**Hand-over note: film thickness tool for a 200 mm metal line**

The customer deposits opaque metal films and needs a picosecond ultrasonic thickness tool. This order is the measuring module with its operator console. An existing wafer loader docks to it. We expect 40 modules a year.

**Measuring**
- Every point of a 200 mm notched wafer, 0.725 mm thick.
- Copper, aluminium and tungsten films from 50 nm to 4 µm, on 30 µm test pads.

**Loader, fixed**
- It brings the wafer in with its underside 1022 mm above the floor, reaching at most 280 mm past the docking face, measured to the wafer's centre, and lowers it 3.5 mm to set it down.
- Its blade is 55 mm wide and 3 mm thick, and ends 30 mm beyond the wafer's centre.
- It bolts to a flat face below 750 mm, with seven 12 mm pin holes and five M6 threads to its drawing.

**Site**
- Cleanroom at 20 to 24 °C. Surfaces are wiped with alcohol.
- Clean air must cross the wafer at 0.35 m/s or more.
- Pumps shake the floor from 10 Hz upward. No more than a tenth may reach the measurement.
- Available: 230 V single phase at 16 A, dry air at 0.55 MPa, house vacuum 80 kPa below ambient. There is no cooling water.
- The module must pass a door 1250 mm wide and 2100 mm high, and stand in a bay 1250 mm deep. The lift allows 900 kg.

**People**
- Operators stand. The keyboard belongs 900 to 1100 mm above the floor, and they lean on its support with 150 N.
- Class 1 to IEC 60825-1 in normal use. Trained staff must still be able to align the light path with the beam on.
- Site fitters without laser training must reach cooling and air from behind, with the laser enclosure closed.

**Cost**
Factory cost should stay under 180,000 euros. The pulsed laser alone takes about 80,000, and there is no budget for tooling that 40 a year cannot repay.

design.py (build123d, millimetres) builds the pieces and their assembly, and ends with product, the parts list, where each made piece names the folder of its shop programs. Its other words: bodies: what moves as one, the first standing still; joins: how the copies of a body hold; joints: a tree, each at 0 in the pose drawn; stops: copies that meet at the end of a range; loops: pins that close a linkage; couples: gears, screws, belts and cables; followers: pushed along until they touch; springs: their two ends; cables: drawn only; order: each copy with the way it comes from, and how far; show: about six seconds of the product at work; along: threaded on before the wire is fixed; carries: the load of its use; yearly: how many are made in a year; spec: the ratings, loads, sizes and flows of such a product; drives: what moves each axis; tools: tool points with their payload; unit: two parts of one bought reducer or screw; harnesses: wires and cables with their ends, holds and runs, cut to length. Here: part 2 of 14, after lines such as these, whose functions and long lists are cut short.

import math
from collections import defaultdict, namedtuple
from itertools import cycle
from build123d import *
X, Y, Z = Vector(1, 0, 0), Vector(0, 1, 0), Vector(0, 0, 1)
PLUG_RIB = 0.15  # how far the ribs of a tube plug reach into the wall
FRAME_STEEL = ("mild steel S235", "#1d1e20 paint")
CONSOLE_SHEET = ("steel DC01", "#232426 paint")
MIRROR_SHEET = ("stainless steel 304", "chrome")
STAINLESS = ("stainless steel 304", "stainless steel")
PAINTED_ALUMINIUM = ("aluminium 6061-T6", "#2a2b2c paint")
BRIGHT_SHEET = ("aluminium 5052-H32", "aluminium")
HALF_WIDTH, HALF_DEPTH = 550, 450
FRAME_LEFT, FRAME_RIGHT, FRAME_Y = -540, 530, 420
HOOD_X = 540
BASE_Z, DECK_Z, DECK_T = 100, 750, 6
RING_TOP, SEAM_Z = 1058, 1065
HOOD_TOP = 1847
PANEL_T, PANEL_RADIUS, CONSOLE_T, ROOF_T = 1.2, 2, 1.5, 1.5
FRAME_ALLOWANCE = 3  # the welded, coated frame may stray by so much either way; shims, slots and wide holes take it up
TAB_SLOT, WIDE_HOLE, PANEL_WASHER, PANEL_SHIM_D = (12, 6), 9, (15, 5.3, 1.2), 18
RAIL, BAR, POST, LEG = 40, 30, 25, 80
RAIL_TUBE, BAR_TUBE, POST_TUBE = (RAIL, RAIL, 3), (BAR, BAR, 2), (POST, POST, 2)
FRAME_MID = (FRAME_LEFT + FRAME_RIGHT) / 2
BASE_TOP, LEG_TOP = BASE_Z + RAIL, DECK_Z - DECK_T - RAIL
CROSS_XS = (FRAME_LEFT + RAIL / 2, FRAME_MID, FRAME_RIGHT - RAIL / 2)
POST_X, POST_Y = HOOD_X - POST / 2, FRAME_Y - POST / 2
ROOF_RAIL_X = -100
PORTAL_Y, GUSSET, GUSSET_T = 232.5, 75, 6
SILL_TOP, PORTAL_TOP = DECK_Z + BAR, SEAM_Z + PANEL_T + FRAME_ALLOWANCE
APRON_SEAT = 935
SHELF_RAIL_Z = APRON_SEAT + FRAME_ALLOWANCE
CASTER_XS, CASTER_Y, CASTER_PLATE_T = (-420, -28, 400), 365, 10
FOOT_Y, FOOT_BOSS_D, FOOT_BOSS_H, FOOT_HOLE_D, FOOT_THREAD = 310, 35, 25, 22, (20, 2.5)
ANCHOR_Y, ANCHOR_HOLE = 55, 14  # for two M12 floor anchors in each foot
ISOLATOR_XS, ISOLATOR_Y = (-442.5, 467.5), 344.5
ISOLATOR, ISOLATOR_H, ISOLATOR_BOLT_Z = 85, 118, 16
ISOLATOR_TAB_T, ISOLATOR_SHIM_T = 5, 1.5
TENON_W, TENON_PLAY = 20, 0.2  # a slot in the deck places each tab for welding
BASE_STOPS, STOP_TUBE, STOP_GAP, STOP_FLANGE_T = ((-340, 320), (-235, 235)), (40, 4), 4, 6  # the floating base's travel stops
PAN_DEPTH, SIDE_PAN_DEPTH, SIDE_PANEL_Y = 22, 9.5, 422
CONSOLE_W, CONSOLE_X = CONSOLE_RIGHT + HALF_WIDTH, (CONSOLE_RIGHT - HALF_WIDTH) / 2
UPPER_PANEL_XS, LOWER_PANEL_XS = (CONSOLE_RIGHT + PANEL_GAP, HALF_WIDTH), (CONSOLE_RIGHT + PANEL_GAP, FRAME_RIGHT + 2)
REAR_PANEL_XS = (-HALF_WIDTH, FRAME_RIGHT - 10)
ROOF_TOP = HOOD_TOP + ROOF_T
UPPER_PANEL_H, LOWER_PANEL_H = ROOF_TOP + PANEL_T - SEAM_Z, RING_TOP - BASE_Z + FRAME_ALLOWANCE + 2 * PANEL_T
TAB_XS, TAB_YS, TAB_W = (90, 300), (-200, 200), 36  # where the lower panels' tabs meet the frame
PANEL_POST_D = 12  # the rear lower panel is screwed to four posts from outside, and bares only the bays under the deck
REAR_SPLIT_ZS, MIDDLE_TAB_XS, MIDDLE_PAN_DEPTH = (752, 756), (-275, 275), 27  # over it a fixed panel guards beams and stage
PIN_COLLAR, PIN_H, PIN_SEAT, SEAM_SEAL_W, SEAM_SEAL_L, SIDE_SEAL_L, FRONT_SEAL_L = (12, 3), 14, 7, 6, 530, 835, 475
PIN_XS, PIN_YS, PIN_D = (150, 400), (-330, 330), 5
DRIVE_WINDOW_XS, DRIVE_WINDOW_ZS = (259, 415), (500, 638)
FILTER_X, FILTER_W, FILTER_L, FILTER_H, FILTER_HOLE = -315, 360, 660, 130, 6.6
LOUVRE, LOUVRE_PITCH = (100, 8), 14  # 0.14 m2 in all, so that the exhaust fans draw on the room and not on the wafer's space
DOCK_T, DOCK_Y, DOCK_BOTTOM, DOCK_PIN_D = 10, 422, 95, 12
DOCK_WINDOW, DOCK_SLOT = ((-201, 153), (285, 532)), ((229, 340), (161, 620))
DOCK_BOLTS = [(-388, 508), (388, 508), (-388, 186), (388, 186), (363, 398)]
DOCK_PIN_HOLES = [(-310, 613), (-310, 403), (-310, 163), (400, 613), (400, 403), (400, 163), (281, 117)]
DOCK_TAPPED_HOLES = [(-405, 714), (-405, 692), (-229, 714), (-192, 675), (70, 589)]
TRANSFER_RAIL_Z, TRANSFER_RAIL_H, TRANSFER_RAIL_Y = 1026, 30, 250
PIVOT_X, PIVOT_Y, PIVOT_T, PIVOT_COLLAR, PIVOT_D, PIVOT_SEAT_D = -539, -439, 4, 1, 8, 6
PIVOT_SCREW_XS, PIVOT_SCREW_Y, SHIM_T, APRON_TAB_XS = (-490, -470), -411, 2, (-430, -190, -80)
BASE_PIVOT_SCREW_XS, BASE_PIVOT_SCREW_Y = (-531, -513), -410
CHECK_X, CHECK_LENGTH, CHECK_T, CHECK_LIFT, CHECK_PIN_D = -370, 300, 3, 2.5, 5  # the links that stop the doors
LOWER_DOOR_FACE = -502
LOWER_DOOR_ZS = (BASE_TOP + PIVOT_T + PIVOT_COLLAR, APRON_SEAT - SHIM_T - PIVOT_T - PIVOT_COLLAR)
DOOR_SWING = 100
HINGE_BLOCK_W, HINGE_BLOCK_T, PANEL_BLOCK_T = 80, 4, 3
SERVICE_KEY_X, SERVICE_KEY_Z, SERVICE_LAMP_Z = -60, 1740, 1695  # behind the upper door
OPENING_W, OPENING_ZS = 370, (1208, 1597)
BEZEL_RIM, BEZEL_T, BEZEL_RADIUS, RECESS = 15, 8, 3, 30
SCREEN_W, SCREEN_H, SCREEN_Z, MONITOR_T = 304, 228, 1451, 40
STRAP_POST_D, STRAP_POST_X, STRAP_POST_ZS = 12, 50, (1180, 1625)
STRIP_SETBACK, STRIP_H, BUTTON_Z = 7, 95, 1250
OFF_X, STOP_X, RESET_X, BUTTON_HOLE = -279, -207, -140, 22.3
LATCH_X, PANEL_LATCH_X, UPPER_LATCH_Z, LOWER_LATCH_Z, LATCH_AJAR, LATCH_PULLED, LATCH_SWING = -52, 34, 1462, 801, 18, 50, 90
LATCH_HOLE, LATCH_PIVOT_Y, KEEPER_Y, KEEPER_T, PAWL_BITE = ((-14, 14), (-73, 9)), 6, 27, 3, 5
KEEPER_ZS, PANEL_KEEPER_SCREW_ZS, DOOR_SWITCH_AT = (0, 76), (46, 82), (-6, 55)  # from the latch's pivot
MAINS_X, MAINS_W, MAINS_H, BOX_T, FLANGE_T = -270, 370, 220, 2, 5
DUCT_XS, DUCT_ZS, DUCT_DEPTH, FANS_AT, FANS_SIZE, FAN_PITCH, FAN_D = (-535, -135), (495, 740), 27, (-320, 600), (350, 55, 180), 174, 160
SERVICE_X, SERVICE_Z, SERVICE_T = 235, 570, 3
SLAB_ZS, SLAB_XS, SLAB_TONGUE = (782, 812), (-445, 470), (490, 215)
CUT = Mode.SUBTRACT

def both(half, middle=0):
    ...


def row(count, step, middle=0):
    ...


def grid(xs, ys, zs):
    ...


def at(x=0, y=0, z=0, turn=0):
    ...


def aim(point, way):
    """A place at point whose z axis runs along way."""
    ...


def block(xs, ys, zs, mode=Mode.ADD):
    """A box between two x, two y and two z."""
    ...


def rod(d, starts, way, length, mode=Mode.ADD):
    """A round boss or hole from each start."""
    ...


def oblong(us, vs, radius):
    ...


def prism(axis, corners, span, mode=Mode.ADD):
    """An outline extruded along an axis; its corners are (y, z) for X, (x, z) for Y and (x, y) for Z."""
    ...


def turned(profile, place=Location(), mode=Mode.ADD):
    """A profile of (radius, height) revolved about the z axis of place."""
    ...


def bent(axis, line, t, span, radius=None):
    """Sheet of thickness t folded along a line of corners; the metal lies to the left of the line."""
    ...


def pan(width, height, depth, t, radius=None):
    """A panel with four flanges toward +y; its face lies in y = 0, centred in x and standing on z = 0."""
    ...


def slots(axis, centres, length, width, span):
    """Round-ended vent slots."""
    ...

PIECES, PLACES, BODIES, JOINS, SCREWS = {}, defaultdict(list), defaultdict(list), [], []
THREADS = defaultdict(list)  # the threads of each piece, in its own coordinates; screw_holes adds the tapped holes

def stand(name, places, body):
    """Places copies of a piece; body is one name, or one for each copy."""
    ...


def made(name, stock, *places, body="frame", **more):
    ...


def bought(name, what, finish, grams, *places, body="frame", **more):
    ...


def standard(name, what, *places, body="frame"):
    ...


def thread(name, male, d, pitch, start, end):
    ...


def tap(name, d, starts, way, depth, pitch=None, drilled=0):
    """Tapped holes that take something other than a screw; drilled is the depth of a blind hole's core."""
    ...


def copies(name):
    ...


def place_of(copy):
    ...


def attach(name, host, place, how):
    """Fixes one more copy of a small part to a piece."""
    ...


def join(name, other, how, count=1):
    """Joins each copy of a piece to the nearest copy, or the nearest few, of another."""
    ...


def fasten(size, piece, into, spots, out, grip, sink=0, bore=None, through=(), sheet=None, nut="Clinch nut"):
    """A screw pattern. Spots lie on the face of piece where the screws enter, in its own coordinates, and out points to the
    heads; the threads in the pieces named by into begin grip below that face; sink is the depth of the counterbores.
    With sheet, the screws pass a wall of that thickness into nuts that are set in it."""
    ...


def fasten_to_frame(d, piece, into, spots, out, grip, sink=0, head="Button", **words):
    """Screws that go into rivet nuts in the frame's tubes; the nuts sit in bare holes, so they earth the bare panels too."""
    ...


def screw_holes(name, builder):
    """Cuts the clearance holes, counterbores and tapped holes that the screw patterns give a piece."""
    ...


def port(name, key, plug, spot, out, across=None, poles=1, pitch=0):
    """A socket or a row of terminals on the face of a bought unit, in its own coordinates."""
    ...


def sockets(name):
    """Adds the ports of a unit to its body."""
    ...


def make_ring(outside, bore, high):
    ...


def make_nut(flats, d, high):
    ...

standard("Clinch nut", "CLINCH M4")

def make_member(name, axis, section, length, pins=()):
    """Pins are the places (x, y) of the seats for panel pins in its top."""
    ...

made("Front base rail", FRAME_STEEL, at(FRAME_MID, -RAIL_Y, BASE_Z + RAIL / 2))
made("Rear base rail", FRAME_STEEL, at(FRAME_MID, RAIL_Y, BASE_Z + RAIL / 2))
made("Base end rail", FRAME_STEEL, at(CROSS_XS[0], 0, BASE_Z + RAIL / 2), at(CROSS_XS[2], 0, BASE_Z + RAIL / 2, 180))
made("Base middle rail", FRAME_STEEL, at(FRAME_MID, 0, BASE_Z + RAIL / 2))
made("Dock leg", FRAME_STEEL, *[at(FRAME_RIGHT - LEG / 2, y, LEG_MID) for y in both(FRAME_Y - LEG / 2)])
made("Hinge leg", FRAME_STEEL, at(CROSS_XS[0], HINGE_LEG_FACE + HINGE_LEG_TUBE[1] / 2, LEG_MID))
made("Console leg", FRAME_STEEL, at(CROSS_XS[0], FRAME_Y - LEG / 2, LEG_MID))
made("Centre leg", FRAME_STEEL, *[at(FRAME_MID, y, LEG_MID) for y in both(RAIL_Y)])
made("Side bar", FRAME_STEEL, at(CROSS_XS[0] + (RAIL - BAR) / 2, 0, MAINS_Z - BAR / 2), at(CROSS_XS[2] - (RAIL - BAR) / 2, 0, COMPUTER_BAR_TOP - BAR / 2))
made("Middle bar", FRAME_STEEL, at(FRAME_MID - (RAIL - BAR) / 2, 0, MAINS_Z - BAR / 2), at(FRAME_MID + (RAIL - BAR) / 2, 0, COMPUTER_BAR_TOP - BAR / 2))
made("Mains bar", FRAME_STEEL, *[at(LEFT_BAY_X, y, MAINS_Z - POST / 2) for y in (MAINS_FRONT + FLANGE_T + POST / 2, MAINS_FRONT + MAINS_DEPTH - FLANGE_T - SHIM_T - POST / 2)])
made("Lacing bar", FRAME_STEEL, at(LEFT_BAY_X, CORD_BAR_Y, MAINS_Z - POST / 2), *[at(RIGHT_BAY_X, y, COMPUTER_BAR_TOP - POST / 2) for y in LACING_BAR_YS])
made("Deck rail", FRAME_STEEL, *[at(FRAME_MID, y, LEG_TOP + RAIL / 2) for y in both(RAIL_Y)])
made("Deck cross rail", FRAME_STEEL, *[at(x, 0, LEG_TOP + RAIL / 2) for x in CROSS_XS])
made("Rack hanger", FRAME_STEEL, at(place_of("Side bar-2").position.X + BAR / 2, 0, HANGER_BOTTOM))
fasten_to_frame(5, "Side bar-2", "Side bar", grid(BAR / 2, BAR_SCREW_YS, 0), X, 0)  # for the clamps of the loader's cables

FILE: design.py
def make_isolator_tab():
    with BuildPart() as tab:
        prism("X", [(-25, 0), (25, 0), (25, 32, 3), (-25, 32, 3)], (0, ISOLATOR_TAB_T))
        block((0, ISOLATOR_TAB_T), both(TENON_W / 2), (1 - DECK_T, 0))
        screw_holes("Isolator tab", tab)
    return tab.part


def make_isolator_shim():
    """Packed or thinned to take up weld pull and coat, and to set the isolator under its cap."""
    with BuildPart() as shim:
        prism("X", oblong(both(18), (0, 32), 2), (-ISOLATOR_SHIM_T, 0))
        screw_holes("Isolator shim", shim)
    return shim.part


def make_stop_ring():
    """Without air the slab rests on these."""
    return make_ring(STOP_TUBE[0], STOP_BORE, SLAB_ZS[0] - STOP_GAP - DECK_Z)


STOP_BORE = STOP_TUBE[0] - 2 * STOP_TUBE[1]
FEET = grid((CROSS_XS[0], CROSS_XS[2]), both(FOOT_Y), 0)
CASTERS = [(x, y) for y in both(CASTER_Y) for x in CASTER_XS]
made("Deck", FRAME_STEEL, at(FRAME_MID, 0, DECK_Z))
made("Caster plate", FRAME_STEEL, *[at(x, y, BASE_Z) for x, y in CASTERS])
made("Foot boss", FRAME_STEEL, *[at(x, y, BASE_Z - FOOT_BOSS_H) for x, y, _ in FEET], threads=THREADS["Foot boss"])
thread("Foot boss", False, *FOOT_THREAD, (0, 0, 0), (0, 0, FOOT_BOSS_H))
made("Isolator tab", FRAME_STEEL, *[at(x, y, DECK_Z, turn) * at(ISOLATOR / 2 + ISOLATOR_SHIM_T) for x, y, turn in grid(ISOLATOR_XS, both(ISOLATOR_Y + 20), (0, 180))])
made("Isolator shim", STAINLESS, *PLACES["Isolator tab"])
made("Stop ring", FRAME_STEEL, *[at(*p) for p in grid(*BASE_STOPS, DECK_Z)])
join("Deck", "Deck rail", "weld", 2)
join("Deck", "Deck cross rail", "weld", 3)
join("Front base rail", "Caster plate", "weld", 3)
join("Rear base rail", "Caster plate", "weld", 3)
join("Foot boss", "Base end rail", "weld")
join("Isolator tab", "Deck", "weld")
join("Stop ring", "Deck", "weld")


def make_portal_sill():
    return make_member("Portal sill", "Y", BAR_TUBE, 2 * PORTAL_Y + POST)


def make_portal_post():
    return make_member("Portal post", "Z", POST_TUBE, PORTAL_TOP - SILL_TOP)


def make_portal_gusset():
    with BuildPart() as gusset:
        prism("X", [(0, 0), (GUSSET, 0), (GUSSET, 3), (3, GUSSET), (0, GUSSET)], both(GUSSET_T / 2))
    return gusset.part


def make_portal_knee():
    """Carries the hood's rear corner from the portal post; the origin is on the post, 15 above the knee's upper corner there."""
    reach = FRAME_Y - PORTAL_Y - POST / 2
    with BuildPart() as knee:
        prism("X", [(0, -15), (0, -170), (35, -170), (85, -55, 50), (reach, -55), (reach, 0), (reach - 30, 0), (reach - 45, -15)], both(GUSSET_T / 2))
    return knee.part


def make_mid_post():
    return make_member("Mid post", "Z", POST_TUBE, RING_TOP - POST - DECK_Z)


def make_shelf_rail():
    return make_member("Shelf rail", "X", POST_TUBE, FRAME_MID + POST_X - POST)


def make_front_ring_rail():
    return make_member("Front ring rail", "X", POST_TUBE, 2 * HOOD_X)


def make_rear_ring_rail():
    return make_member("Rear ring rail", "X", POST_TUBE, 2 * HOOD_X, [(x, 0) for x in REAR_PIN_XS])


def make_ring_cross_rail():
    return make_member("Ring cross rail", "Y", POST_TUBE, 2 * (FRAME_Y - POST))


def make_hood_post():
    return make_member("Hood post", "Z", POST_TUBE, HOOD_TOP - POST - RING_TOP)


def make_latch_post():
    return make_member("Latch post", "Z", POST_TUBE, HOOD_TOP - POST - RING_TOP)


def make_top_rail():
    return make_member("Top rail", "X", POST_TUBE, 2 * HOOD_X)


def make_top_cross_rail():
    return make_member("Top cross rail", "Y", POST_TUBE, 2 * (FRAME_Y - POST))


HOOD_MID = (RING_TOP + HOOD_TOP - POST) / 2
made("Portal sill", FRAME_STEEL, at(HOOD_X - BAR / 2, 0, DECK_Z + BAR / 2))
made("Portal post", FRAME_STEEL, *[at(POST_X, y, (SILL_TOP + PORTAL_TOP) / 2) for y in both(PORTAL_Y)])
made("Portal gusset", FRAME_STEEL, *[at(HOOD_X - 5, 0, SILL_TOP, turn) * at(y=POST / 2 - PORTAL_Y) for turn in (0, 180)])
made("Portal knee", FRAME_STEEL, at(HOOD_X - 7, PORTAL_Y + POST / 2, RING_TOP - POST))
made("Mid post", FRAME_STEEL, *[at(*p) for p in grid((-POST_X, FRAME_MID), both(POST_Y), (DECK_Z + RING_TOP - POST) / 2)])
made("Shelf rail", FRAME_STEEL, at((FRAME_MID - POST_X) / 2, -POST_Y, SHELF_RAIL_Z + POST / 2))
made("Front ring rail", FRAME_STEEL, at(0, -POST_Y, RING_TOP - POST / 2))
made("Rear ring rail", FRAME_STEEL, at(0, POST_Y, RING_TOP - POST / 2))
made("Ring cross rail", FRAME_STEEL, at(-POST_X, 0, RING_TOP - POST / 2), at(POST_X, 0, PORTAL_TOP + POST / 2) * Rot(0, 180, 0))
made("Hood post", FRAME_STEEL, *[at(*p) for p in grid(both(POST_X), -POST_Y, HOOD_MID) + grid((-POST_X, FRAME_MID, POST_X), POST_Y, HOOD_MID)])
made("Latch post", FRAME_STEEL, at(FRAME_MID, -POST_Y, HOOD_MID))
made("Top rail", FRAME_STEEL, *[at(0, y, HOOD_TOP - POST / 2) for y in both(POST_Y)])
made("Top cross rail", FRAME_STEEL, *[at(x, 0, HOOD_TOP - POST / 2) for x in (-POST_X, ROOF_RAIL_X, POST_X)])
for member, other, count in (
    ("Portal sill", "Deck", 1), ("Portal post", "Portal sill", 1), ("Portal gusset", "Portal sill", 1), ("Portal gusset", "Portal post", 1),
    ("Portal knee", "Portal post", 1), ("Portal knee", "Rear ring rail", 1), ("Portal post", "Ring cross rail-2", 1), ("Mid post", "Deck", 1),
    ("Shelf rail", "Mid post", 2), ("Front ring rail", "Mid post", 2), ("Rear ring rail", "Mid post", 2), ("Ring cross rail-1", "Front ring rail", 1),
    ("Ring cross rail-1", "Rear ring rail", 1), ("Ring cross rail-2", "Hood post", 2), ("Front ring rail", "Hood post", 2), ("Rear ring rail", "Hood post", 3),
    ("Latch post", "Front ring rail", 1), ("Latch post", "Top rail", 1), ("Hood post", "Top rail", 1), ("Top cross rail", "Top rail", 2),
):
    join(member, other, "weld", count)


def make_tube_plug(section):
    side, _, wall = section
    with BuildPart() as plug:
        prism("Z", oblong(both(side / 2), both(side / 2), 2 * wall), (0, 1.5))
        prism("Z", oblong(both(side / 2 - wall), both(side / 2 - wall), wall), (-11, 0))
        for z in (-4, -8):  # ribs, which the tube's wall folds back
            prism("Z", oblong(both(side / 2 - wall + PLUG_RIB), both(side / 2 - wall + PLUG_RIB), wall + PLUG_RIB), both(0.4, z))
        prism("Z", oblong(both(side / 2 - 2 * wall), both(side / 2 - 2 * wall), 1), (-11, 0), CUT)
    return plug.part


bought("Sill plug", "plug for square tube 30 x 2", "#1d1e20 plastic", 4, *[aim((HOOD_X - BAR / 2, side * (PORTAL_Y + POST / 2), DECK_Z + BAR / 2), Y * side) for side in (-1, 1)])
bought("Rail plug", "plug for square tube 25 x 2", "#1d1e20 plastic", 3, *[aim(spot, X) for spot in grid(HOOD_X, both(POST_Y), RING_TOP - POST / 2)])
for plug, member in (("Sill plug", "Portal sill"), ("Rail plug-1", "Front ring rail"), ("Rail plug-2", "Rear ring rail")):
    join(plug, member, "press")


def make_caster():
    wheel, tread, trail, axle_z = 75, 42, 26, -50
    cheek = tread / 2 + 2
    with BuildPart() as caster:
        prism("Z", oblong(both(48), both(34), 8), (-3, 0))
        rod(56, (0, 0, -3), -Z, 8)
        for side in (1, -1):
            prism("X", [(14, -9), (-14, -9), (-trail - 14, axle_z - 10, 8), (8 - trail, axle_z - 10, 8)], (side * cheek, side * (cheek + 3)))
        turned([(0, -tread / 2), (wheel / 2, -tread / 2, 10), (wheel / 2, tread / 2, 10), (0, tread / 2)], aim((0, -trail, axle_z), X))
        rod(10, (-cheek - 13, -trail, axle_z), X, 2 * cheek + 18)
        with BuildSketch(Plane(aim((-cheek - 3, -trail, axle_z), -X))):  # the axle's nut
            RegularPolygon(8, 6, major_radius=False)
        extrude(amount=8)
        screw_holes("Caster", caster)
    return caster.part


def make_levelling_foot():
    with BuildPart() as foot:
        turned([(0, 0), (28, 0), (28, 8), (14, 18), (10, 18), (10, 203), (8, 205), (0, 205)])
        prism("Z", oblong(both(30), both(ANCHOR_Y + 20), 20), (0, 8))
        rod(ANCHOR_HOLE, grid(0, both(ANCHOR_Y), 0), Z, 8, CUT)
        with BuildSketch(Plane.XY.offset(18)):
            RegularPolygon(12, 6, major_radius=False)
        extrude(amount=14)
    return foot.part


def make_foot_nut():
    return make_nut(30, 20, 10)


bought("Caster", "low swivel caster, 75 x 42 wheel, 250 kg", "#4a4a48 plastic", 850, *[at(x, y, BASE_Z - CASTER_PLATE_T) for x, y in CASTERS], material="steel")
bought("Levelling foot", "bolt-down levelling foot M20 x 175, captive in its plate 150 x 60", "zinc steel", 1060, *[at(*p) for p in FEET])
standard("Foot nut", "ISO4035 M20", *[at(x, y, BASE_Z - FOOT_BOSS_H - 10) for x, y, _ in FEET])
thread("Levelling foot", True, *FOOT_THREAD, (0, 0, 32), (0, 0, 205))
fasten(("Button", 8, 12), "Caster", "Caster plate", grid(both(38), both(24), -3), -Z, 3)


# ======================================================================== Mirror panels, roof, docking plate

FRONT_REACH, SIDE_REACH = HALF_DEPTH - POST_Y, HALF_WIDTH - POST_X
PANEL_SCREW = ("Button", 5, 10)


def middle(span):
    return (span[0] + span[1]) / 2


def extent(span):
    return span[1] - span[0]


def tabbed_pan(span, height, depth, tabs, reach, t=PANEL_T, radius=PANEL_RADIUS):
    """A pan whose top and bottom flanges run on as tabs over the frame's rails; each tab is slotted along its rail."""
    pan(extent(span), height, depth, t, radius)
    for x, zs in ((x - middle(span), zs) for x in tabs for zs in ((0, t), (height - t, height))):
        left, right = both(TAB_W / 2, x)
        prism("Z", [(left, depth), (right, depth), (right, reach + 10, 4), (left, reach + 10, 4)], zs)
        slots("Z", [(x, reach)], *TAB_SLOT, zs)


def tab_spots(span, tabs, reach, z):
    return grid([x - middle(span) for x in tabs], reach, z)


def make_upper_panel(name, span, depth, tabs, reach):
    """It hangs by its top tabs; the lower ones ride on their pins, clear of the collars."""
    with BuildPart() as panel:
        tabbed_pan(span, UPPER_PANEL_H, depth, tabs, reach)
        screw_holes(name, panel)
    return panel.part


def make_front_upper_panel():
    """The door to the optics box: it turns on pivots in its right edge, and its lever latch lies beside the console's."""
    with BuildPart() as panel:
        pan(extent(UPPER_PANEL_XS), UPPER_DOOR_H, PAN_DEPTH, PANEL_T, PANEL_RADIUS)
        door_holes("Front upper panel-1", -1, UPPER_DOOR_H, PANEL_T, (PANEL_LATCH_X, UPPER_LATCH_Z), UPPER_DOOR_H - PANEL_T)
    return panel.part


def make_side_upper_panel():
    return make_upper_panel("Side upper panel", both(SIDE_PANEL_Y), SIDE_PAN_DEPTH, PIN_YS, SIDE_REACH)


def make_rear_upper_panel():
    return make_upper_panel("Rear upper panel", both(HALF_WIDTH), PAN_DEPTH, REAR_PIN_XS, FRONT_REACH)


def make_front_lower_panel():
    with BuildPart() as panel:
        tabbed_pan(LOWER_PANEL_XS, LOWER_PANEL_H, PAN_DEPTH, TAB_XS, FRONT_REACH)
        prism("Y", oblong([x - middle(LOWER_PANEL_XS) for x in DRIVE_WINDOW_XS], [z - LOWER_PANEL_Z for z in DRIVE_WINDOW_ZS], 1), (0, PANEL_T), CUT)
        screw_holes("Front lower panel", panel)
    return panel.part


def make_side_lower_panel():
    with BuildPart() as panel:
        tabbed_pan(both(SIDE_PANEL_Y), LOWER_PANEL_H, SIDE_PAN_DEPTH, TAB_YS, SIDE_REACH)
        slots("Y", [(x, z) for x in row(5, 120) for z in row(14, LOUVRE_PITCH, 155)], *LOUVRE, (0, PANEL_T))  # air for the laser supply
        screw_holes("Side lower panel", panel)
    return panel.part


def make_rear_lower_panel():
    shift = middle(REAR_PANEL_XS)
    with BuildPart() as panel:
        pan(extent(REAR_SPAN), REAR_SPLIT_ZS[0] - LOWER_PANEL_Z, PAN_DEPTH, PANEL_T, PANEL_RADIUS)
        rod(WIDE_HOLE, REAR_POST_SPOTS, Y, PANEL_T, CUT)
        slots("Y", [(x, z) for x in row(7, 125) for z in row(16, LOUVRE_PITCH, 180)], *LOUVRE, (0, PANEL_T))  # air for the chiller and the drives
        slots("Y", [(x, z) for x in row(3, 120, shift - middle(DUCT_XS)) for z in row(14, 15, middle(DUCT_ZS) - LOWER_PANEL_Z)], 110, 8, (0, PANEL_T))  # exhaust
        prism("Y", oblong(both(180, shift - SERVICE_X), both(70, SERVICE_Z - LOWER_PANEL_Z), 6), (0, PANEL_T), CUT)  # services
        screw_holes("Rear lower panel", panel)
    return panel.part


def make_rear_middle_panel():
    """A fixed guard: it drops over two pins on the deck, and its screws lie under the rear upper panel."""
    with BuildPart() as panel:
        tabbed_pan(REAR_SPAN, MIDDLE_PANEL_H, MIDDLE_PAN_DEPTH, MIDDLE_TAB_XS, FRONT_REACH)
    return panel.part


def make_panel_pin():
    """Its spigot places it for welding."""
    spigot, (across, collar), wall = (PIN_SEAT - 0.1) / 2, PIN_COLLAR, POST_TUBE[2]
    with BuildPart() as pin:
        turned([(0, -wall), (spigot, -wall), (spigot, 0), (across / 2, 0), (across / 2, collar), (PIN_D / 2, collar), (PIN_D / 2, PIN_H - 2), (PIN_D / 2 - 1, PIN_H), (0, PIN_H)])
    return pin.part


def make_panel_shim():
    """Fills the gap between a rail and a tab; it is picked to the measured frame, from none to twice as thick."""
    return make_ring(PANEL_SHIM_D, TAB_SLOT[1], FRAME_ALLOWANCE)


def make_panel_washer():
    return make_ring(*PANEL_WASHER)


def make_foam_strip(length):
    """As squeezed between two pans; the origin lies on the lower pan's top, in its face."""
    corner = PANEL_T + PANEL_RADIUS
    with BuildPart() as seal:
        block(both(length / 2), (corner, corner + SEAM_SEAL_W), (0, SEAM_Z - RING_TOP - PANEL_T))
    return seal.part


def make_seam_seal():
    return make_foam_strip(SEAM_SEAL_L)


def make_front_seam_seal():
    return make_foam_strip(FRONT_SEAL_L)


def make_side_seam_seal():
    return make_foam_strip(SIDE_SEAL_L)


def make_panel_post():
    with BuildPart() as post:
        rod(PANEL_POST_D, (0, 0, 0), Y, HALF_DEPTH - PANEL_T - FRAME_Y)
        screw_holes("Panel post", post)
    return post.part


def make_roof():
    with BuildPart() as roof:
        prism("Z", oblong(both(HOOD_X), both(HALF_DEPTH - PAN_DEPTH - 1), 3), (0, ROOF_T))
        for hand in (1, -1):  # the doors' corners swing here
            prism("Z", oblong(sorted((-hand * HALF_WIDTH, hand * PIVOT_SCREW_XS[0])), (-HALF_DEPTH, -FRAME_Y), 3), (0, ROOF_T), CUT)
        rod(FILTER_HOLE, FILTER_SPOTS, -Z, ROOF_T, CUT)
        slots("Z", [(x, y) for x in row(3, 100, FILTER_X) for y in row(33, 18)], 90, 10, (0, ROOF_T))
        rod(WIDE_HOLE, [(s.place.position.X, s.place.position.Y, 0) for s in SCREWS if "Roof" in s.through] + [(x, y, 0) for x, y, _ in ROOF_SPOTS], Z, ROOF_T, CUT)
        screw_holes("Roof", roof)
    return roof.part


def make_fan_filter():
    """At 0.45 m/s it gives 337 m3/h, twice what the exhaust draws through the deck; the rest holds the clean space over the room's pressure."""
    with BuildPart() as unit:
        block(both(FILTER_W / 2), both(FILTER_L / 2), (-FILTER_H, 0))
        for y in both(FILTER_L / 4):
            turned([(40, 0), (140, 0), (125, -25), (40, -25)], at(y=y), CUT)
        block(both(FILTER_W / 2 - 15), both(FILTER_L / 2 - 15), (-FILTER_H, 5 - FILTER_H), CUT)
        sockets("Fan filter")
        screw_holes("Fan filter", unit)
    return unit.part


LOWER_PANEL_Z, MIDDLE_PANEL_H = BASE_Z - FRAME_ALLOWANCE - PANEL_T, RING_TOP + PANEL_T - REAR_SPLIT_ZS[1]
REAR_SPAN = (-REAR_PANEL_XS[1], -REAR_PANEL_XS[0])
REAR_PIN_XS, REAR_POST_XS, REAR_POST_ZS = [*both(PIN_XS[0]), *both(PIN_XS[1])], both(450), (BASE_Z + RAIL / 2, LEG_TOP + 15)
REAR_POST_SPOTS = grid(REAR_POST_XS, 0, [z - LOWER_PANEL_Z for z in REAR_POST_ZS])
ROOF_SPOTS = grid((-300, 0), -POST_Y, ROOF_T) + grid((-POST_X, ROOF_RAIL_X), both(110), ROOF_T)  # the screws of panels and pivots hold its other edges
FILTER_SPOTS = grid(both(FILTER_W / 2 - 12, FILTER_X), both(FILTER_L / 2 - 12), ROOF_T)
made("Front upper panel", MIRROR_SHEET, at(middle(UPPER_PANEL_XS), -HALF_DEPTH, SEAM_Z), body="optics door")
made("Side upper panel", MIRROR_SHEET, at(-HALF_WIDTH, 0, SEAM_Z, -90), at(HALF_WIDTH, 0, SEAM_Z, 90))
made("Rear upper panel", MIRROR_SHEET, at(0, HALF_DEPTH, SEAM_Z, 180))
made("Front lower panel", MIRROR_SHEET, at(middle(LOWER_PANEL_XS), -HALF_DEPTH, LOWER_PANEL_Z))
made("Side lower panel", MIRROR_SHEET, at(-HALF_WIDTH, 0, LOWER_PANEL_Z, -90))
made("Rear lower panel", MIRROR_SHEET, at(middle(REAR_PANEL_XS), HALF_DEPTH, LOWER_PANEL_Z, 180))
made("Rear middle panel", MIRROR_SHEET, at(middle(REAR_PANEL_XS), HALF_DEPTH, REAR_SPLIT_ZS[1], 180))
made("Panel pin", FRAME_STEEL, *[at(*p) for p in grid(REAR_PIN_XS, POST_Y, RING_TOP) + grid(-POST_X, PIN_YS, RING_TOP) + grid(MIDDLE_TAB_XS, POST_Y, DECK_Z)])
made("Panel shim", STAINLESS, *[at(x, y, z - FRAME_ALLOWANCE) for x, y, z in grid(TAB_XS, -POST_Y, BASE_Z) + grid(-POST_X, TAB_YS, BASE_Z) + grid(POST_X, PIN_YS, PORTAL_TOP)])
made("Panel post", FRAME_STEEL, *[at(middle(REAR_PANEL_XS) + x, FRAME_Y, z) for z in REAR_POST_ZS for x in REAR_POST_XS])
made("Roof", STAINLESS, at(z=HOOD_TOP))
bought("Panel washer", "large washer 5.3 x 15 x 1.2, stainless", "stainless steel", 1.4, *[place_of("Rear lower panel-1") * aim(p, -Y) for p in REAR_POST_SPOTS], *[place_of("Roof-1") * at(*p) for p in ROOF_SPOTS])
bought("Seam seal", f"self-adhesive closed-cell foam strip 6 x 9 x {SEAM_SEAL_L}", "black rubber", 4, material="foam")
bought("Front seam seal", f"self-adhesive closed-cell foam strip 6 x 6 x {FRONT_SEAL_L}, with a slip film", "black rubber", 3, material="foam")  # the optics door wipes over it
bought("Side seam seal", f"self-adhesive closed-cell foam strip 6 x 9 x {SIDE_SEAL_L}", "black rubber", 6, material="foam")
for seal, panel, high, xs in (("Front seam seal", "Front lower panel-1", LOWER_PANEL_H, [(FRONT_SEAL_L - SEAM_SEAL_L) / 2]),
                              ("Seam seal", "Rear middle panel-1", MIDDLE_PANEL_H, row(2, SEAM_SEAL_L)), ("Side seam seal", "Side lower panel-1", LOWER_PANEL_H, [0])):
    for x in xs:
        attach(seal, panel, place_of(panel) * at(x, 0, high), "glue")
bought("Fan filter", "fan filter unit 360 x 660, ULPA, 340 m3/h, 230 V 110 W", "aluminium", 12000, at(FILTER_X, 0, HOOD_TOP))
port("Fan filter", "mains", "C13", (-100, FILTER_L / 2, -60), Y, X)
for pin, seat in zip(copies("Panel pin"), ["Rear ring rail"] * 4 + ["Ring cross rail-1"] * 2 + ["Deck"] * 2):
    join(pin, seat, "weld")
for panel, span, tabs, reach, rails in (
    ("Side upper panel", both(SIDE_PANEL_Y), PIN_YS, SIDE_REACH, "Top cross rail"),
    ("Rear upper panel", both(HALF_WIDTH), REAR_PIN_XS, FRONT_REACH, "Top rail"),
):
    fasten_to_frame(5, panel, rails, tab_spots(span, tabs, reach, UPPER_PANEL_H), Z, PANEL_T + ROOF_T, through=["Roof"])
fasten_to_frame(5, "Side upper panel-2", "Ring cross rail", grid(PIN_YS, SIDE_REACH, 0), -Z, PANEL_T + FRAME_ALLOWANCE)
for panel, span, tabs, reach, above, below in (
    ("Front lower panel", LOWER_PANEL_XS, TAB_XS, FRONT_REACH, "Front ring rail", "Front base rail"),
    ("Side lower panel", both(SIDE_PANEL_Y), TAB_YS, SIDE_REACH, "Ring cross rail", "Base end rail"),
):
    fasten_to_frame(5, panel, above, tab_spots(span, tabs, reach, LOWER_PANEL_H), Z, PANEL_T)
    fasten_to_frame(5, panel, below, tab_spots(span, tabs, reach, 0), -Z, PANEL_T + FRAME_ALLOWANCE)
fasten_to_frame(5, "Rear middle panel", "Rear ring rail", tab_spots(REAR_SPAN, MIDDLE_TAB_XS, FRONT_REACH, MIDDLE_PANEL_H), Z, PANEL_T)
for rail in ("Rear base rail", "Deck rail-2"):
    join(rail, "Panel post", "weld", 2)
fasten(PANEL_SCREW, "Rear lower panel", "Panel post", REAR_POST_SPOTS, -Y, PANEL_T, sink=-PANEL_WASHER[2])
fasten_to_frame(5, "Roof", "Top rail, Top cross rail", ROOF_SPOTS, Z, ROOF_T, sink=-PANEL_WASHER[2])
fasten(PANEL_SCREW, "Roof", "Fan filter", FILTER_SPOTS, Z, ROOF_T)

def make_docking_plate():
    """The loader bolts to this plate; the origin is the middle of its lower edge, on the frame's side."""
    def on_plate(holes):
        return [(0, y, z - DOCK_BOTTOM) for y, z in holes]

    with BuildPart() as plate:
        prism("X", oblong(both(DOCK_Y), (0, DECK_Z - DOCK_BOTTOM), 2), (0, DOCK_T))
        for ys, zs in (DOCK_WINDOW, DOCK_SLOT):
            prism("X", oblong(ys, [z - DOCK_BOTTOM for z in zs], 5), (0, DOCK_T), CUT)
        rod(DOCK_PIN_D, on_plate(DOCK_PIN_HOLES), X, DOCK_T, CUT)
        tap("Docking plate", 6, on_plate(DOCK_TAPPED_HOLES), X, DOCK_T)
        screw_holes("Docking plate", plate)
    return plate.part


def make_transfer_rail():
    with BuildPart() as rail:
        bent("Y", [(12, TRANSFER_RAIL_H), (0, TRANSFER_RAIL_H), (0, 0)], CONSOLE_T, both(TRANSFER_RAIL_Y))
        screw_holes("Transfer rail", rail)
    return rail.part


made("Docking plate", PAINTED_ALUMINIUM, at(FRAME_RIGHT, 0, DOCK_BOTTOM))
made("Transfer rail", STAINLESS, at(HOOD_X, 0, TRANSFER_RAIL_Z))
fasten_to_frame(8, "Docking plate", "Dock leg", [(DOCK_T, y, z - DOCK_BOTTOM) for y, z in DOCK_BOLTS], X, DOCK_T, sink=5, bore=22)
fasten_to_frame(5, "Transfer rail", "Portal post", grid(CONSOLE_T, both(PORTAL_Y), 12), X, CONSOLE_T)


# ======================================================================== Console

UPPER_DOOR_H = ROOF_TOP - PIVOT_COLLAR - SEAM_Z
DOOR_BACK = PAN_DEPTH - HALF_DEPTH
APRON_Z, APRON_H = APRON_SEAT - CONSOLE_T, RING_TOP - APRON_SEAT + 2 * CONSOLE_T


def right_handed(top):
    """The place of a flat piece of door gear that is turned over for the optics door."""
    return at(-PIVOT_X, PIVOT_Y, top) * Rot(0, 180, 0)


def check_reach(angle):
    """How far from the door's axis the check link's pin lies when the door is open by angle."""
    post = Vector(CHECK_X - PIVOT_X, -POST_Y - PIVOT_Y).rotate(Axis.Z, angle)
    return post.X + math.sqrt(CHECK_LENGTH**2 - post.Y**2)


CHECK_SLOT_XS = (PIVOT_X + check_reach(DOOR_SWING), PIVOT_X + check_reach(0))


def door_holes(door, hand, height, t, latch, slot_z):
    """The holes for a door's pivots, its check link's pin and its latch; hand is 1 if it is hung on the left, -1 on the right."""
    centre, face, bottom = place_of(door).position
    slots("Z", [(hand * middle(CHECK_SLOT_XS) - centre, PIVOT_Y - face)], extent(CHECK_SLOT_XS) + CHECK_PIN_D + 0.3, CHECK_PIN_D + 0.3, (slot_z, slot_z + t))
    rod(PIVOT_D, (hand * PIVOT_X - centre, PIVOT_Y - face, 0), Z, height, CUT)
    block([latch[0] - centre + x for x in LATCH_HOLE[0]], (0, t), [latch[1] - bottom + z for z in LATCH_HOLE[1]], CUT)


def make_upper_door():
    with BuildPart() as door:
        pan(CONSOLE_W, UPPER_DOOR_H, PAN_DEPTH, CONSOLE_T)
        door_holes("Upper door-1", 1, UPPER_DOOR_H, CONSOLE_T, (LATCH_X, UPPER_LATCH_Z), 0)
        block(both(OPENING_W / 2), (0, CONSOLE_T), [z - SEAM_Z for z in OPENING_ZS], CUT)
        screw_holes("Upper door", door)
    return door.part


def make_lower_door():
    height = extent(LOWER_DOOR_ZS)
    with BuildPart() as door:
        pan(CONSOLE_W, height, DOOR_BACK - LOWER_DOOR_FACE, CONSOLE_T)
        door_holes("Lower door-1", 1, height, CONSOLE_T, (LATCH_X, LOWER_LATCH_Z), height - CONSOLE_T)
    return door.part


def make_hinge_block(face, thickness=HINGE_BLOCK_T, sheet=CONSOLE_T, radius=CONSOLE_T):
    """Welded into a door's corner, to its side and its end flange, so that the pivot bears on the side's whole depth; the origin lies on the door's axis."""
    side, front, back = sheet - HALF_WIDTH - PIVOT_X, face + sheet + radius - PIVOT_Y, DOOR_BACK - 2 - PIVOT_Y
    with BuildPart() as gusset:
        prism("Z", [(side, front), (side + HINGE_BLOCK_W, front), (side + HINGE_BLOCK_W, front + 8, 3), (15, back, 3), (side, back)], (0, thickness))
        rod(PIVOT_D + 2 * TENON_PLAY, (0, 0, 0), Z, thickness, CUT)
    return gusset.part


def make_upper_hinge_block():
    return make_hinge_block(-HALF_DEPTH)


def make_lower_hinge_block():
    return make_hinge_block(LOWER_DOOR_FACE)


def make_panel_hinge_block():
    return make_hinge_block(-HALF_DEPTH, PANEL_BLOCK_T, PANEL_T, PANEL_RADIUS)


def make_bezel():
    with BuildPart() as bezel:
        prism("Y", oblong(both(OPENING_W / 2 + BEZEL_RIM), both(extent(OPENING_ZS) / 2 + BEZEL_RIM), 5), (-BEZEL_T, 0))
        fillet(bezel.edges().group_by(Axis.Y)[0], BEZEL_RADIUS)
        prism("Y", oblong(both(OPENING_W / 2), both(extent(OPENING_ZS) / 2), 4), (-BEZEL_T, 0), CUT)
        screw_holes("Bezel", bezel)
    return bezel.part


def make_screen_liner():
    """The recess round the screen: a pan whose flanges are welded behind the door's opening."""
    bottom = OPENING_ZS[0] - CONSOLE_T
    with BuildPart() as liner:
        pan(OPENING_W + 2 * CONSOLE_T, extent(OPENING_ZS) + 2 * CONSOLE_T, RECESS, CONSOLE_T)
        prism("Y", oblong(both(SCREEN_W / 2 + 1), both(SCREEN_H / 2 + 1, SCREEN_Z - bottom), 1), (0, CONSOLE_T), CUT)
        prism("Y", oblong(both(OPENING_W / 2 - 20), both(25, BUTTON_Z - bottom), 5), (0, CONSOLE_T), CUT)  # behind the buttons
    return liner.part


def make_button_strip():
    with BuildPart() as strip:
        bent("X", [(RECESS - STRIP_SETBACK - CONSOLE_T, STRIP_H), (0, STRIP_H), (0, 0)], CONSOLE_T, both(OPENING_W / 2))
        rod(BUTTON_HOLE, grid([x - CONSOLE_X for x in (OFF_X, STOP_X, RESET_X)], 0, BUTTON_Z - OPENING_ZS[0]), Y, CONSOLE_T, CUT)  # IEC 60947-5-1 D22
    return strip.part


def make_strap_post():
    with BuildPart() as post:
        rod(STRAP_POST_D, (0, 0, 0), Y, RECESS + MONITOR_T)
        screw_holes("Strap post", post)
    return post.part


def make_monitor_strap():
    with BuildPart() as strap:
        prism("Y", oblong(both(STRAP_POST_X + 12), (STRAP_POST_ZS[0] - 12 - SCREEN_Z, STRAP_POST_ZS[1] + 12 - SCREEN_Z), 6), (0, BOX_T))
        prism("Y", oblong(both(35), both(45, BUTTON_Z - SCREEN_Z + 10), 10), (0, BOX_T), CUT)
        screw_holes("Monitor strap", strap)
    return strap.part


def make_monitor():
    with BuildPart() as monitor:
        block(both(SCREEN_W / 2 + 20), (0, MONITOR_T - 15), both(SCREEN_H / 2 + 20))
        block(both(110), (0, MONITOR_T), both(80))
        block(both(SCREEN_W / 2), (-0.5, 0), both(SCREEN_H / 2))
        sockets("Monitor")
        screw_holes("Monitor", monitor)
    return monitor.part


LINER_BACK = RECESS + CONSOLE_T - HALF_DEPTH
made("Upper door", CONSOLE_SHEET, at(CONSOLE_X, -HALF_DEPTH, SEAM_Z), body="upper door")
made("Lower door", CONSOLE_SHEET, at(CONSOLE_X, LOWER_DOOR_FACE, LOWER_DOOR_ZS[0]), body="lower door")
made("Upper hinge block", (FRAME_STEEL[0], CONSOLE_SHEET[1]), at(PIVOT_X, PIVOT_Y, SEAM_Z + CONSOLE_T), body="upper door")
made("Lower hinge block", (FRAME_STEEL[0], CONSOLE_SHEET[1]), *[at(PIVOT_X, PIVOT_Y, z) for z in (LOWER_DOOR_ZS[0] + CONSOLE_T, LOWER_DOOR_ZS[1] - CONSOLE_T - HINGE_BLOCK_T)], body="lower door")
made("Panel hinge block", STAINLESS, right_handed(SEAM_Z + PANEL_T + PANEL_BLOCK_T), body="optics door")
made("Bezel", PAINTED_ALUMINIUM, at(CONSOLE_X, -HALF_DEPTH, middle(OPENING_ZS)), body="upper door")
made("Screen liner", CONSOLE_SHEET, at(CONSOLE_X, LINER_BACK, OPENING_ZS[0] - CONSOLE_T, 180), body="upper door")
made("Button strip", CONSOLE_SHEET, at(CONSOLE_X, STRIP_SETBACK - HALF_DEPTH, OPENING_ZS[0]), body="upper door")
made("Strap post", FRAME_STEEL, *[at(*p) for p in grid(both(STRAP_POST_X, CONSOLE_X), CONSOLE_T - HALF_DEPTH, STRAP_POST_ZS)], body="upper door")
made("Monitor strap", BRIGHT_SHEET, at(CONSOLE_X, LINER_BACK + MONITOR_T, SCREEN_Z), body="upper door")
bought("Monitor", "open-frame monitor 15 inch, VESA 100, 12 V 25 W", "#2a2c30 plastic", 2600, at(CONSOLE_X, LINER_BACK, SCREEN_Z), body="upper door")
port("Monitor", "video", "D-sub 9", (-110, 34, 30), -X, Z)
port("Monitor", "supply", "barrel", (-110, 34, -10), -X)
join("Upper hinge block", "Upper door", "weld")  # TIG, on a pin through both holes; the seam also closes the pan's corner
join("Lower hinge block", "Lower door", "weld")
join("Panel hinge block", "Front upper panel", "weld")  # TIG, to the flanges only; the corner is pickled and polished again
join("Screen liner", "Upper door", "weld")  # TIG stitches
join("Button strip", "Screen liner", "weld")
join("Strap post", "Upper door", "weld")  # stud welded
fasten(("Button", 3, 5), "Upper door", "Bezel", grid(both(OPENING_W / 2 + BEZEL_RIM / 2), CONSOLE_T, row(3, 170, middle(OPENING_ZS) - SEAM_Z)), Y, CONSOLE_T)
fasten(("Button", 4, 8), "Monitor strap", "Monitor", grid(both(50), BOX_T, both(50)), Y, BOX_T)  # VESA 100
fasten(("Button", 4, 8), "Monitor strap", "Strap post", grid(both(STRAP_POST_X), BOX_T, [z - SCREEN_Z for z in STRAP_POST_ZS]), Y, BOX_T)


def make_stop_switch():
    with BuildPart() as switch:
        turned([(0, -45), (10, -45), (10, -14), (11, -14), (11, 0), (15, 0), (15, 8), (8, 8), (8, -4), (0, -4)])
        sockets("Stop switch")
    return switch.part


def make_stop_button():
    with BuildPart() as button:
        turned([(0, 0), (7.9, 0), (7.9, 12), (15, 12), (15, 21), (20, 22), (20, 30, 3), (0, 32)])
    return button.part


def make_stop_collar():
    return make_ring(75, BUTTON_HOLE, 1)


def make_reset_button():
    with BuildPart() as button:
        turned([(0, -45), (10, -45), (10, -14), (11, -14), (11, 0), (14.5, 0), (14.5, 19, 2), (0, 19)])
        sockets("Reset button")
    return button.part


def make_off_button():
    with BuildPart() as button:
        turned([(0, -45), (10, -45), (10, -14), (11, -14), (11, 0), (13, 0), (12.5, 2), (9, 2), (9, 4), (0, 4)])
        sockets("Off button")
    return button.part


def make_button_nut():
    return make_nut(27, 22, 5)


def on_strip(x, proud=0):
    return aim((x, STRIP_SETBACK - HALF_DEPTH - proud, BUTTON_Z), -Y)


STOP_UNIT = "emergency stop switch 22 mm, 40 mm head, latching, 2 NC 24 V"
bought("Stop collar", "emergency stop legend disc 75 mm", "#e8b818 plastic", 5, on_strip(STOP_X), body="upper door")
bought("Stop switch", STOP_UNIT, "black plastic", 45, on_strip(STOP_X, 1), body="upper door")
bought("Stop button", STOP_UNIT, "#d8242c plastic", 15, on_strip(STOP_X, 1), body="stop button")
bought("Reset button", "push button 22 mm, 1 NO, with a lamp on its switched side, 24 V", "#e4e2d4 plastic", 35, on_strip(RESET_X), body="upper door")
bought("Off button", "flush push button 22 mm, 1 NC, 24 V", "black plastic", 30, on_strip(OFF_X), body="upper door")
bought("Button nut", "switch nut M22 x 1", "black plastic", 3, *[on_strip(x, -CONSOLE_T - 5) for x in (OFF_X, STOP_X, RESET_X)], body="upper door")
for button, poles in (("Stop switch", 4), ("Reset button", 3), ("Off button", 2)):
    port(button, "contacts", "solder", (0, 0, -45), -Z, X, poles, 4)
    thread(button, True, 22, 1, (0, 0, 0), (0, 0, -14))
thread("Button nut", False, 22, 1, (0, 0, 0), (0, 0, 5))


def make_latch_housing():
    """The origin lies on the door's face, level with the lever's pivot."""
    xs, zs = LATCH_HOLE
    with BuildPart() as housing:
        prism("Y", oblong(both(18), (zs[0] - 4, zs[1] + 4), 4), (-2.5, 0))
        block(both(xs[1] - 0.1), (0, 18), (zs[0] + 0.1, zs[1] - 0.1))
        for side in (1, -1):  # snap barbs
            prism("Z", [(side * (xs[1] - 1), CONSOLE_T), (side * (xs[1] + 0.5), CONSOLE_T), (side * (xs[1] - 1), 10)], (zs[0] + 10, zs[1] - 10))
        block(both(12), (-2.5, 15), (zs[0] + 2, zs[1] - 2), CUT)
        block(both(5), (15, 18), (-36, zs[1] - 2), CUT)
        rod(4, (-12, LATCH_PIVOT_Y, 0), X, 24)
    return housing.part


def make_latch_lever():
    """Drawn shut, about its pivot: the paddle hangs down and the pawl hooks behind the keeper level with the pivot, so that a pull on the door does not turn it."""
    face, pawl = -LATCH_PIVOT_Y - 2.5, KEEPER_Y + KEEPER_T - LATCH_PIVOT_Y
    with BuildPart() as lever:
        rod(10, (-11.8, 0, 0), X, 23.6)
        prism("X", [(0, 0), (-4, 2), (face, -6), (face, -24), (0, -24)], both(7))
        prism("Y", oblong(both(11.5), (-70, -20), 3), (face, face + 7))
        prism("X", [(0, -7), (pawl + 4, -7), (pawl + 4, PAWL_BITE), (pawl, PAWL_BITE), (pawl, -1), (0, -1)], both(4))
        rod(14, (0, face, -52), Y, 4, CUT)
        rod(4.1, (-12, 0, 0), X, 24, CUT)
    return lever.part


def make_upper_keeper():
    """The origin lies on the post's face, level with the latch's pivot."""
    with BuildPart() as keeper:
        prism("Y", oblong((LATCH_X - FRAME_MID - 20, 10), KEEPER_ZS, 3), (-KEEPER_T, 0))
        screw_holes("Upper keeper", keeper)
    return keeper.part


def make_lower_keeper():
    back = LOWER_DOOR_FACE + KEEPER_Y + KEEPER_T + FRAME_Y
    with BuildPart() as keeper:
        bent("Z", [(14, 0), (-22, 0), (-22, back), (LATCH_X - FRAME_MID - 20, back)], KEEPER_T, KEEPER_ZS)
        screw_holes("Lower keeper", keeper)
    return keeper.part


def make_panel_keeper():
    """The origin lies on the latch post's right front corner, level with the latch's pivot."""
    reach = PANEL_LATCH_X + 20 - FRAME_MID - POST / 2
    with BuildPart() as keeper:
        bent("Z", [(0, POST - 2), (0, -KEEPER_T), (reach, -KEEPER_T)], KEEPER_T, (KEEPER_ZS[0], PANEL_KEEPER_SCREW_ZS[1] + 10))
        screw_holes("Panel keeper", keeper)
    return keeper.part


def make_door_switch():
    with BuildPart() as switch:
        block(both(8), (-16, 0), both(17))
        sockets("Door switch")
        screw_holes("Door switch", switch)
    return switch.part


def make_switch_magnet():
    with BuildPart() as magnet:
        prism("Z", oblong(both(4), both(15), 1), (0, 4))
    return magnet.part


LATCH_UNIT = "flush lever latch with trigger, snap-in, 28 x 82"
DOORS = (("upper", "Upper door-1", LATCH_AJAR), ("lower", "Lower door-1", LATCH_AJAR), ("optics", "Front upper panel-1", 0))
LATCHES = [at(LATCH_X, -HALF_DEPTH, UPPER_LATCH_Z), at(LATCH_X, LOWER_DOOR_FACE, LOWER_LATCH_Z), at(PANEL_LATCH_X, -HALF_DEPTH, UPPER_LATCH_Z)]
bought("Latch housing", LATCH_UNIT, "black plastic", 45, *LATCHES, body=[f"{door} door" for door, _, _ in DOORS])
bought("Latch lever", LATCH_UNIT, "#303133 plastic", 40, *[p * at(y=LATCH_PIVOT_Y) * Rot(-ajar, 0, 0) for p, (_, _, ajar) in zip(LATCHES, DOORS)], body=[f"{door} latch" for door, _, _ in DOORS])
made("Upper keeper", FRAME_STEEL, at(FRAME_MID, -FRAME_Y, UPPER_LATCH_Z))
made("Lower keeper", FRAME_STEEL, at(FRAME_MID, -FRAME_Y, LOWER_LATCH_Z))
made("Panel keeper", FRAME_STEEL, at(FRAME_MID + POST / 2, -FRAME_Y, UPPER_LATCH_Z))
bought("Door switch", "coded magnetic safety interlock switch, 2 channels, 24 V 0.4 A", "black plastic", 15, *[p * at(DOOR_SWITCH_AT[0], KEEPER_Y, DOOR_SWITCH_AT[1]) for p in LATCHES])
port("Door switch", "contacts", "lead", (0, -8, 17), Z)
bought("Switch magnet", "coded magnet for a safety switch, 8 mm range", "black plastic", 4)
for (_, leaf, _), latch, gauge in zip(DOORS, copies("Latch housing"), (CONSOLE_T, CONSOLE_T, PANEL_T)):
    attach("Switch magnet", leaf, place_of(latch) * at(DOOR_SWITCH_AT[0], gauge, DOOR_SWITCH_AT[1]) * Rot(-90, 0, 0), "glue")
    join(latch, leaf, "snap")
fasten_to_frame(5, "Upper keeper", "Latch post", grid(0, -KEEPER_T, (28, 64)), -Y, KEEPER_T)
fasten_to_frame(5, "Lower keeper", "Mid post", grid(0, -KEEPER_T, (28, 64)), -Y, KEEPER_T)
fasten_to_frame(5, "Panel keeper", "Latch post", grid(KEEPER_T, POST / 2, PANEL_KEEPER_SCREW_ZS), X, KEEPER_T)
fasten(("Cap", 3, 20), "Door switch", "Upper keeper, Lower keeper, Panel keeper", grid(0, -16, both(11)), -Y, 16)


def make_key_plate():
    """The origin lies on the latch post's face, level with the service key."""
    x, lamp = SERVICE_KEY_X - FRAME_MID, SERVICE_LAMP_Z - SERVICE_KEY_Z
    with BuildPart() as plate:
        prism("Y", oblong((x - 22, 10), (lamp - 22, 22), 4), (-KEEPER_T, 0))
        rod(BUTTON_HOLE, grid(x, 0, (0, lamp)), -Y, KEEPER_T, CUT)  # IEC 60947-5-1 D22
        screw_holes("Key plate", plate)
    return plate.part


def make_service_key_switch():
    """Turned, it frees the shutter for alignment and locks drives and gate out. It then traps its key, against which the upper door cannot shut."""
    with BuildPart() as switch:
        turned([(0, -45), (10, -45), (10, -14), (11, -14), (11, 0), (14.5, 0), (14.5, 10, 1), (9, 10), (9, 20, 1), (0, 20)])
        block(both(1), both(4), (5, 20), CUT)
        sockets("Service key switch")
    return switch.part


def make_service_lamp():
    with BuildPart() as lamp:
        turned([(0, -45), (10, -45), (10, -14), (11, -14), (11, 0), (14.5, 0), (14.5, 12, 4), (0, 12)])
        sockets("Service lamp")
    return lamp.part


SERVICE_KEY, SERVICE_LAMP = (aim((SERVICE_KEY_X, -FRAME_Y - KEEPER_T, z), -Y) for z in (SERVICE_KEY_Z, SERVICE_LAMP_Z))
made("Key plate", FRAME_STEEL, at(FRAME_MID, -FRAME_Y, SERVICE_KEY_Z))
bought("Service key switch", "key switch 22 mm, two changeover contacts, key trapped when on, 24 V 1 A", "chrome", 60, SERVICE_KEY)
bought("Service lamp", "flashing LED pilot lamp 22 mm, 24 V 0.5 W", "#e8a018 plastic", 20, SERVICE_LAMP)
stand("Button nut", [p * at(z=-KEEPER_T - 5) for p in (SERVICE_KEY, SERVICE_LAMP)], "frame")
for unit, poles, pitch in (("Service key switch", 6, 3), ("Service lamp", 2, 4)):
    port(unit, "contacts", "solder", (0, 0, -45), -Z, X, poles, pitch)
    thread(unit, True, 22, 1, (0, 0, 0), (0, 0, -14))
fasten_to_frame(5, "Key plate", "Latch post", grid(0, -KEEPER_T, (0, SERVICE_LAMP_Z - SERVICE_KEY_Z)), -Y, KEEPER_T)


def make_pivot_plate():
    """The origin lies on the door's axis."""
    first, last = (x - PIVOT_X for x in PIVOT_SCREW_XS)
    frame_face, back = -FRAME_Y - PIVOT_Y, 9 - POST_Y - PIVOT_Y
    with BuildPart() as plate:
        prism("Z", [(-8, -8, 7), (first + 6, -8), (last + 8, frame_face - 2), (last + 8, back, 3), (first - 8, back, 3), (first - 8, frame_face - 2, 2), (-8, 8, 7)], (0, PIVOT_T))
        rod(PIVOT_SEAT_D, (0, 0, 0), Z, PIVOT_T, CUT)
        screw_holes("Pivot plate", plate)
    return plate.part


def make_base_pivot_plate():
    """Carries the lower door from the end of the base rail; the origin lies on the door's axis."""
    right, frame_face, back = BASE_PIVOT_SCREW_XS[1] + 7 - PIVOT_X, -FRAME_Y - PIVOT_Y, BASE_PIVOT_SCREW_Y + 6.5 - PIVOT_Y
    with BuildPart() as plate:
        prism("Z", [(-8, -8, 7), (12, -8, 5), (right, frame_face - 2, 5), (right, back, 6), (0, back, 6), (0, 12, 4), (-8, 6, 4)], (0, PIVOT_T))
        rod(PIVOT_SEAT_D, (0, 0, 0), Z, PIVOT_T, CUT)
        screw_holes("Base pivot plate", plate)
    return plate.part
